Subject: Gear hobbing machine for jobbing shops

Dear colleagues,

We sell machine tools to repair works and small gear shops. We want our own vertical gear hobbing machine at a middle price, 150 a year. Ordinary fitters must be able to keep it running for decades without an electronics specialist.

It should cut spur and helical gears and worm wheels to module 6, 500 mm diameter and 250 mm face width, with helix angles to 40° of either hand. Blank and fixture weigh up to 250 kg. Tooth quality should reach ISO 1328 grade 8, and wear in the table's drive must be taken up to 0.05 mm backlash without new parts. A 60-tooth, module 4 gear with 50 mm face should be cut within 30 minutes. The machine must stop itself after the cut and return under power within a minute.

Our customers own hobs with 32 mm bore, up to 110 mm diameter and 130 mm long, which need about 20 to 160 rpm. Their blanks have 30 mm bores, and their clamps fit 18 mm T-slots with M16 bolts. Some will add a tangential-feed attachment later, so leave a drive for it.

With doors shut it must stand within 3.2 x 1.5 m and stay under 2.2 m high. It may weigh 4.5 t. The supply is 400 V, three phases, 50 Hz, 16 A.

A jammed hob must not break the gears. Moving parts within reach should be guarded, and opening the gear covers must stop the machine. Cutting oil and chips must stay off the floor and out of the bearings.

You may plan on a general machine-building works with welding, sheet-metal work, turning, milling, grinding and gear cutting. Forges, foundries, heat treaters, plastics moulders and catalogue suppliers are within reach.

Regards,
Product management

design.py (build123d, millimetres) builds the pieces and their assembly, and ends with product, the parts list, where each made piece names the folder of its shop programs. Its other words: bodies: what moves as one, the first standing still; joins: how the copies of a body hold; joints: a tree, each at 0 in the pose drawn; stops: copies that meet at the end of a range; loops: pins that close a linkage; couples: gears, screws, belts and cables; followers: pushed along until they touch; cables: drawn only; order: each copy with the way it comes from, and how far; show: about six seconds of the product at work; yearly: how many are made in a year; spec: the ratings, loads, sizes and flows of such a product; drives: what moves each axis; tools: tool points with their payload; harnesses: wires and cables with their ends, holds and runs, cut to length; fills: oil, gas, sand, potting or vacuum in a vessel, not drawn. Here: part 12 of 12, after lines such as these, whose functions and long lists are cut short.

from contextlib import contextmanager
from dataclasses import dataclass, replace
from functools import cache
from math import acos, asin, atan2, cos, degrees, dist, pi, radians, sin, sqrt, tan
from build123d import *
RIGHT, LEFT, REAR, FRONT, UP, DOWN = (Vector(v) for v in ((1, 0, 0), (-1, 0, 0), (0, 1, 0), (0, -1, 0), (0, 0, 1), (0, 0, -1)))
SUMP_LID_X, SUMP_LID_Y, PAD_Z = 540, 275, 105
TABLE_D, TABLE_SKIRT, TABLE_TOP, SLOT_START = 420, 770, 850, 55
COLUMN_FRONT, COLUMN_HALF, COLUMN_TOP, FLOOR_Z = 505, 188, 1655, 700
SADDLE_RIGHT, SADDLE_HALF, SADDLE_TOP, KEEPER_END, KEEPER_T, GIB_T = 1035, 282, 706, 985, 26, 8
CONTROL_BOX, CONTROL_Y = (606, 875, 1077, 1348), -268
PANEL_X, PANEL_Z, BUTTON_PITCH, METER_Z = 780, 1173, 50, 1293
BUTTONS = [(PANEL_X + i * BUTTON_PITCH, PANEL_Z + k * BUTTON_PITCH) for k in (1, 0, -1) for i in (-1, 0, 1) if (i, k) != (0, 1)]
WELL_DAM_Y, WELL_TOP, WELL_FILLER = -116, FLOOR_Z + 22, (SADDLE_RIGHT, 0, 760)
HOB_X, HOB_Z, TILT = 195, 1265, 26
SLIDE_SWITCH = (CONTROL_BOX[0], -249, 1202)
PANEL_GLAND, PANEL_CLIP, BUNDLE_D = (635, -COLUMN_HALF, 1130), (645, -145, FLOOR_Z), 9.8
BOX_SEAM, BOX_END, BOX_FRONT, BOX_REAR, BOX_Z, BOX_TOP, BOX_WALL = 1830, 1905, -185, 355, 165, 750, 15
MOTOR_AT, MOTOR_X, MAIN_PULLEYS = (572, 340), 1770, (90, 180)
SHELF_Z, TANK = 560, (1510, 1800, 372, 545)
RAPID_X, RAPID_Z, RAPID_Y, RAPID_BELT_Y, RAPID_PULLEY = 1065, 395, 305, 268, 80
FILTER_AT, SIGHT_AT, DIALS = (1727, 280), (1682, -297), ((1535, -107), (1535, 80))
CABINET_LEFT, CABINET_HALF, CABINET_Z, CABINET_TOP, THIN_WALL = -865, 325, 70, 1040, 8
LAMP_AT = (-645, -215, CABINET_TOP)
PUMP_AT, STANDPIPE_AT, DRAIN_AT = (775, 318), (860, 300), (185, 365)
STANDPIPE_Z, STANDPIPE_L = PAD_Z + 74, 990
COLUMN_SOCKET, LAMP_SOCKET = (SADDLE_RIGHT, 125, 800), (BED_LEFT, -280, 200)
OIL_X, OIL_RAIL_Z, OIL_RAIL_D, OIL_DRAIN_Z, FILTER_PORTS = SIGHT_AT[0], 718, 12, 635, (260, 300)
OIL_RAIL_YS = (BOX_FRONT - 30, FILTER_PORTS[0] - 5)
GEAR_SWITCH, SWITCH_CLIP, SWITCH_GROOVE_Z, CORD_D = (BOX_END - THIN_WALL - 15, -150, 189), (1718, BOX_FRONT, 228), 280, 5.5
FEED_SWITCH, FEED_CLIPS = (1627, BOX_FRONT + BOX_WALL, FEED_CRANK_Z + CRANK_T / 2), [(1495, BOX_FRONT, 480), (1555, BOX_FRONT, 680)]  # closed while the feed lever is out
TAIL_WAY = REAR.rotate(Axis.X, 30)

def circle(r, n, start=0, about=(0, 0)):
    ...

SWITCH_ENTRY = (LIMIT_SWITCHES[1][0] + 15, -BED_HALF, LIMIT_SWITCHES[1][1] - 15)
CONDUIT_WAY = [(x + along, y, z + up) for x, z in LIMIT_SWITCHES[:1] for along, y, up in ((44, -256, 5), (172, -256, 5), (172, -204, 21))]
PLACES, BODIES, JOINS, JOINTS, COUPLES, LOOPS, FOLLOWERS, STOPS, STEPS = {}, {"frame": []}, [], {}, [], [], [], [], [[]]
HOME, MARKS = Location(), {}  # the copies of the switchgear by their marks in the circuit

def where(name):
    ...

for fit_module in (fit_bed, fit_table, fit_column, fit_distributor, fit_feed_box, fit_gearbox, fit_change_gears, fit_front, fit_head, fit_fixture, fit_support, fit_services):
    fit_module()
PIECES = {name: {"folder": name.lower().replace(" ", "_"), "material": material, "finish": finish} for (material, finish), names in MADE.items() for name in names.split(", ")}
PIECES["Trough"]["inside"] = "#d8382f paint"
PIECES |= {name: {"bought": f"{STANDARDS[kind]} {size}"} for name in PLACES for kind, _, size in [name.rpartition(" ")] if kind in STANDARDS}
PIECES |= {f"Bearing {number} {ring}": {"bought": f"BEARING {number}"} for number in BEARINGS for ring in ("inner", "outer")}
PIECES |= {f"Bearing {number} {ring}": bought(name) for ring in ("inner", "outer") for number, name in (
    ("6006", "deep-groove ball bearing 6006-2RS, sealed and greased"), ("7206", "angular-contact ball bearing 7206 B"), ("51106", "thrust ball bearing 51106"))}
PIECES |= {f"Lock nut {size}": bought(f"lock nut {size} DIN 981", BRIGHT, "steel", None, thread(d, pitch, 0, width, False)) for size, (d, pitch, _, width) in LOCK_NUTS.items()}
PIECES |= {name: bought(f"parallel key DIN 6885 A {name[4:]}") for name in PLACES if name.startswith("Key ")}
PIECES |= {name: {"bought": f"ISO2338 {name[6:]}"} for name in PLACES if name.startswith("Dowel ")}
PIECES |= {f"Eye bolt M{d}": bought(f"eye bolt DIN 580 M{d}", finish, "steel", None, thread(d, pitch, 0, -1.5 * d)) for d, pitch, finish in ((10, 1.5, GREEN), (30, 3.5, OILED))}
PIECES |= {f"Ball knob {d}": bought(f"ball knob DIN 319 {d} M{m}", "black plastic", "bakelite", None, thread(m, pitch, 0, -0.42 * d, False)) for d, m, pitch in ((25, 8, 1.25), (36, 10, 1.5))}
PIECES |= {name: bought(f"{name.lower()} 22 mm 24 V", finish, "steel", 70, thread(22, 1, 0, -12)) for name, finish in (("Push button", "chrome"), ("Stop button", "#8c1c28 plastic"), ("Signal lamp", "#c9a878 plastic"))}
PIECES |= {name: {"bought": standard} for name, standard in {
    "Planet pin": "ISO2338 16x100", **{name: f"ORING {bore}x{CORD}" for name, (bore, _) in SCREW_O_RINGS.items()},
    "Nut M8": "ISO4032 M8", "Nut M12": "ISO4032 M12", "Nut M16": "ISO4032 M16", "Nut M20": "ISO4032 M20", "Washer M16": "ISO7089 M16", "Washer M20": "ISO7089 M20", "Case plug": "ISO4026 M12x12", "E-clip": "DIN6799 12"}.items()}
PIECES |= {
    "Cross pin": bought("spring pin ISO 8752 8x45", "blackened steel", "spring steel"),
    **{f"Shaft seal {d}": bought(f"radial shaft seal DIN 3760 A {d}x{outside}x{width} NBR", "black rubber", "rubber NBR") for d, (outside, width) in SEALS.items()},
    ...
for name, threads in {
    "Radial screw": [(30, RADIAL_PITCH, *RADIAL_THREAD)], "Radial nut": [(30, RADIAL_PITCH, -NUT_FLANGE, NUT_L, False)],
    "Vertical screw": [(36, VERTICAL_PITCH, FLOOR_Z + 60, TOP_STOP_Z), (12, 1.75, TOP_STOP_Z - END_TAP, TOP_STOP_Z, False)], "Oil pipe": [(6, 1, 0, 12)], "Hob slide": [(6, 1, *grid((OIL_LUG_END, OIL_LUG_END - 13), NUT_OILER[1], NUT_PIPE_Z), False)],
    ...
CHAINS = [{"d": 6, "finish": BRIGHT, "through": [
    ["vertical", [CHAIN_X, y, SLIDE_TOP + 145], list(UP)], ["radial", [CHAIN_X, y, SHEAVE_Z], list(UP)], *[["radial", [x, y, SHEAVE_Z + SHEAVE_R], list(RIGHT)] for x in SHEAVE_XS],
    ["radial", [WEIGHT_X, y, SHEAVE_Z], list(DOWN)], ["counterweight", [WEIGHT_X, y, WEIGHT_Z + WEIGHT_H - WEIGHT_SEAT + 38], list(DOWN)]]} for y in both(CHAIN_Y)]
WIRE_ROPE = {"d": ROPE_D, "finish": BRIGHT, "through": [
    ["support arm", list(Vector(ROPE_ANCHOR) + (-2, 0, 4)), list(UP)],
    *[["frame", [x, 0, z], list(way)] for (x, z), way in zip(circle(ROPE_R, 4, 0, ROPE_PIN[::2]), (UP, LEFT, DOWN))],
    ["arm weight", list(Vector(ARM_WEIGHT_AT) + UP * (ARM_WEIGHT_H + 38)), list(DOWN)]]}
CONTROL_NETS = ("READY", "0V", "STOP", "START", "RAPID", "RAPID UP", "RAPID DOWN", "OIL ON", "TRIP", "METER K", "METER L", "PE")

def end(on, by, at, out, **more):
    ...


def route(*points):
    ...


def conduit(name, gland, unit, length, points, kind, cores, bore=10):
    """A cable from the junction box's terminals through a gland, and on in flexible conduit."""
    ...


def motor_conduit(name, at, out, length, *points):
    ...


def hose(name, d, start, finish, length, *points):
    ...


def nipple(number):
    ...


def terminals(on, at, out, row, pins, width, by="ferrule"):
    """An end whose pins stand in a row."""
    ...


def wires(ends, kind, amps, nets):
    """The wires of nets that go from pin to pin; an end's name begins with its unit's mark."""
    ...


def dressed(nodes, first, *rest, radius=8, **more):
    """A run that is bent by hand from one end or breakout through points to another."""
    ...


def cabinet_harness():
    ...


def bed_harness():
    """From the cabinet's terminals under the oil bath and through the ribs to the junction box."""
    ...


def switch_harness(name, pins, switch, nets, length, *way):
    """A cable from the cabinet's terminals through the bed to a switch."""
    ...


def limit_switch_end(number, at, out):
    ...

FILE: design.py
def panel_harness():
    """From the column's socket under the counterweight to the control box."""
    ends = {"X5": end("Column socket-1", "solder", Vector(COLUMN_SOCKET) + LEFT * THIN_WALL, LEFT, pins={str(k): [SADDLE_RIGHT - THIN_WALL, *at] for k, at in enumerate(circle(7, 12, 0, COLUMN_SOCKET[1:]), 1)})}
    units = ["Signal lamp-1", "Signal lamp-2", "Stop button-1"] + [f"Push button-{k}" for k in range(1, 6)]
    for mark, unit, (x, z) in zip("H1 H2 S1 S2 S3 S4 S5 S6".split(), units, BUTTONS):
        ends[mark] = terminals(unit, (x, CONTROL_Y + 46, z), REAR, UP, {"H1": ("X1", "X2"), "H2": ("X1", "X2"), "S1": (21, 22), "S4": (13, 14, 21, 22)}.get(mark, (13, 14)), 16, "screw")
    ends["P1"] = terminals("Ammeter-1", (PANEL_X, CONTROL_Y + 45, METER_Z), REAR, UP, "KL", 30, "screw")
    ends["S7"] = terminals(MARKS["slide switch"], Vector(SLIDE_SWITCH) + RIGHT * 50, RIGHT, UP, (21, 22), 10, "screw")
    x, y, z = PANEL_GLAND
    holds = {"clip": {"by": "Cable clip-1", "at": [*PANEL_CLIP[:2], FLOOR_Z + 1 + BUNDLE_D / 2], "along": list(LEFT)},
             "gland": {"by": "Small gland-1", "at": [x, y - 6, z], "along": list(FRONT)}, "fan": {"at": [x + 50, y - 40, z + 25], "along": list(REAR)}}
    nodes = ends | holds
    runs = [{"via": ["X5", 600, *route((960, 110, 790), (930, -40, WELL_TOP + 40), (880, -135, WELL_TOP + 22), (790, PANEL_CLIP[1], FLOOR_Z + 8)), "clip"], "cover": "sleeve"},
            {"via": ["clip", 535, *route((x - 45, -140, FLOOR_Z + 70), (x - 20, -115, 950), (x, -125, z - 20)), "gland"], "cover": "sleeve"},
            dressed(nodes, "gland", (x, y - 66, z), (x + 50, y - 66, z + 25), "fan")]
    for mark, e in list(ends.items())[1:]:
        behind = [(x + 65, y - 10, e["at"][2]), (x + 65, *e["at"][1:])] if mark == "S7" else [(e["at"][0], y - 10, e["at"][2])]
        runs.append(dressed(nodes, "fan", (x + 50, y - 10, z + 25), *behind, mark))
    nets = {"READY": "H1.X1 S1.21", "0V": "H1.X2 H2.X2", "STOP": "S1.22 S3.13", "START": "S2.14 S4.14", "RAPID": "S5.13 S6.13", "RAPID UP": "S5.14", "RAPID DOWN": "S6.14",
            "OIL ON": "H2.X1 S3.14 S4.13 S2.13 S4.21", "TRIP": "S7.22", "METER K": "P1.K", "METER L": "P1.L"}
    return {"name": "Panel", "after": "Small gland-1", "ends": ends, "holds": holds, "runs": runs,
            "wires": wires(ends, "0.75 mm2 red", 1, {net: f"X5.{CONTROL_NETS.index(net) + 1} {chain}" for net, chain in nets.items()} | {"LATCH": "S4.22 S7.21"})}


GROOVE_WAY = [(1450, -35), (1478, -85), (1478, -175)]  # between bed and gearbox
HARNESSES = [
    cabinet_harness(), bed_harness(), panel_harness(),
    switch_harness("Depth switch", (1, 2, 3), limit_switch_end(1, CONDUIT_WAY[0], RIGHT), ("TRIP", "RUN", "PE"), 1880, (500, -80, 180), (545, -110, 380), (551, -160, 430), CONDUIT_WAY[2], (550, -225, 414), (539, -245, 408), (515, -256, 405)),
    switch_harness("Rapid switch", (4, 5, 6), limit_switch_end(2, SWITCH_ENTRY, REAR), ("OIL ON", "IN RANGE", "PE"), 2182, (560, -38, 178), (970, -38, 180), (1030, -90, 300), Vector(SWITCH_ENTRY) + REAR * 50),
    switch_harness("Gear door switch", (7, 8), terminals(MARKS["gear door switch"], Vector(GEAR_SWITCH) + LEFT * 50, LEFT, REAR, (13, 14), 10, "screw"), ("SHUT", "READY"),
                   2788, (560, -26, 178), (970, -26, 178), (1330, -10, 250), *((*p, SWITCH_GROOVE_Z - 4) for p in GROOVE_WAY), (1510, -212, 266), (1600, -194, 230),
                   "clip 1", 140, (1755, -188, 216), (1785, -160, 192)),
    switch_harness("Feed switch", (9, 10), terminals(MARKS["feed switch"], Vector(FEED_SWITCH) + FRONT * 50, FRONT, UP, (13, 14), 10, "screw"), ("IN RANGE", "RAPID"),
                   2740, (560, -26, 188), (970, -26, 188), (1330, -10, 260), *((*p, SWITCH_GROOVE_Z + 4) for p in GROOVE_WAY), (1484, -212, 320), (1493, -194, 410),
                   "clip 2", 245, (1497, -189, 640), "clip 3", 220, (1620, -192, 690), (1660, -225, 690), (1648, -258, 676)),
    motor_conduit("Coolant pump", (PUMP_AT[0] + 36, PUMP_AT[1] + 80, PAD_Z + 160), RIGHT, 400, (800, 290, 450), (850, 370, 370), (880, 398, 300)),
    motor_conduit("Oil unit", (1530, 490, SHELF_Z + 320), LEFT, 1650, (830, 256, 470), (900, 270, 360), (925, 380, 210), (1080, 450, 165), (1300, 520, 220), (1370, 530, 480), (1420, 500, 780)),
    motor_conduit("Main motor", (MOTOR_X - 200, MOTOR_AT[0] - 25, MOTOR_AT[1] + 145), LEFT, 1420, (850, 252, 490), (925, 262, 370), (945, 370, 195), (1080, 430, 145), (1320, 440, 180), (1400, 450, 400), (1460, 510, 485)),
    motor_conduit("Rapid motor", (RAPID_X - 42, RAPID_Y + 105, RAPID_Z + 100), LEFT, 510, (870, 256, 520), (930, 310, 420), (935, 385, 420), (965, 410, 485)),
    conduit("Column", 5, end("Column socket-1", "M23 12", Vector(COLUMN_SOCKET) + RIGHT * 14, RIGHT, exit=list(REAR)), 900, route((880, 256, 560), (965, 320, 520), (1030, 410, 610), (1070, 350, 775)), "12x0.5 robot cable",
            [(net, "green-yellow" if net == "PE" else "black", 1) for net in CONTROL_NETS], 16),
    # The oil unit draws from the gearbox and pumps through the filter into the rail over the gears; what is left passes the sight glass
    hose("Oil feed", 13, ("Oil unit-1", (1765, 480, SHELF_Z + 313), UP), nipple(1), 1000, (1676, 432, 1005), (1460, 420, 830), (1370, 370, 600), (1360, 325, 500)),
    hose("Oil return", 13, ("Oil unit-1", (1600, TANK[3] + 18, SHELF_Z + 168), REAR), nipple(2), 700, (1530, 650, 680), (1440, 580, 560), (1400, 430, 480), (1370, 350, 445)),
    hose("Oil suction", 13, ("Oil unit-1", (1600, TANK[3] + 18, SHELF_Z + 60), REAR), nipple(3), 780, (1530, 625, 605), (1462, 560, 570), (1440, 430, 490), (1400, 365, 360), (1370, 330, 240)),
    hose("Filter hose", 10, nipple(4), nipple(5), 355, (1600, 318, 495), (1675, 305, 600)) | {"after": "Hose nipple-5"},
    hose("Sight glass hose", 10, ("Oil rail-1", (OIL_X, OIL_RAIL_YS[0], OIL_RAIL_Z), FRONT), ("Sight glass-1", (OIL_X, SIGHT_AT[1] + 26, OIL_RAIL_Z), REAR), 56),
    hose("Sight glass drain", 10, ("Sight glass-1", (*SIGHT_AT, BOX_TOP - 58), DOWN), nipple(6), 135),
    hose("Coolant hose", 20, ("Hose tail-1", (*STANDPIPE_AT, STANDPIPE_Z + STANDPIPE_L + 24), UP), ("Coolant cock-1", where("Coolant cock-1").position + UP * 20 + TAIL_WAY * 50, TAIL_WAY), 1050, (800, 320, 1400), (560, 330, 1500), (340, 230, 1545)),
    {"name": "Lamp cord", "ends": {"lamp": end("Lamp stand-1", "lead", Vector(LAMP_AT) + (25, -38, 13), FRONT), "plug": end("Lamp socket-1", "M12 4", Vector(LAMP_SOCKET) + RIGHT * 14, RIGHT)},
     "runs": [["lamp", 1240, *route((-605, -335, 1025), (-598, -338, 840), (-650, -340, 620), (-680, -338, 340), (-590, -350, 190), (-480, -345, 160)), "plug"]],
     "cables": [{"kind": "2x0.75 cable", "d": 5.5, "from": "lamp", "to": "plug", "cores": [["24V", "1", "1", "brown", 1.7], ["0V", "2", "3", "blue", 1.7]]}]},
]
MAIN_DRIVE, RAPID_DRIVE = ["Main motor-1", "Main motor shaft-1"], ["Rapid motor-1", "Rapid motor shaft-1"]

product = {
    "name": "Vertical gear hobbing machine, module 6",
    "yearly": 150,
    "pieces": PIECES,
    "bodies": BODIES,
    "joins": JOINS,
    "joints": list(JOINTS.values()),
    "stops": STOPS,
    "loops": LOOPS,
    "couples": COUPLES,
    "followers": FOLLOWERS,
    "cables": [*CHAINS, WIRE_ROPE],
    "harnesses": HARNESSES,
    "drives": [
        {"joint": "hob", "by": MAIN_DRIVE, "rated": 280, "peak": 560, "speed": 720, "brake": False},  # 120 rpm; the table follows at 1:60
        {"joint": "vertical", "by": RAPID_DRIVE, "rated": 10000, "peak": 20000, "speed": 7.8, "brake": True},  # its worm locks itself; with the rapid lever thrown over, the same motor moves the column at 4.6 mm/s
    ],
    "tools": [{"on": "Table-1", "at": [0, 0, TABLE_TOP], "payload_kg": 300}, {"on": "Hob arbor-1", "at": [HOB_X, 0, HOB_Z], "payload_kg": 9}],
    "fills": [{"in": name, "of": "mineral oil", "litres": litres} for name, litres in (("Gearbox-1", 4), ("Feed box-1", 3.5), ("Distributor-1", 3.5), ("Bed-1", 55 + 27))],  # in the bed, cutting oil and the index worm's bath
    "order": STEPS[0],
    "show": [
        {"move": {"arm clamp": 60, "left clamp": 60, "right clamp": 60}, "seconds": 0.4},
        {"move": {"support arm": -200, "swivel": -18, "hob shift": 20}, "seconds": 1.2},
        {"move": {"radial": -20, "vertical": 40, "arm clamp": 0}, "seconds": 0.8},
        {"move": {"hob": 7200, "vertical": -200}, "seconds": 3, "steady": True},
        {"move": {"radial": 65}, "seconds": 1},
    ],
    "spec": {
        "volts": 400, "watts": 5100,
        "grams": 4000000,
        "size": [2830, 1290, 1865],
        "mates": [["Table-1", "T-slot 18"], ["Hob spindle-1", "MT4 socket"], ["Fixture-1", "MT4 socket"], ["Hob arbor-1", "hob arbor 32"], ["Motor plate-1", "IEC 112 B5 bell", [MOTOR_X, *MOTOR_AT], list(LEFT)], ["Button panel-1", "22 hole"]],
        "loads": [{"on": "Table-1", "newtons": 3000}, {"joint": "hob", "newton_metres": 280}],
    },
}
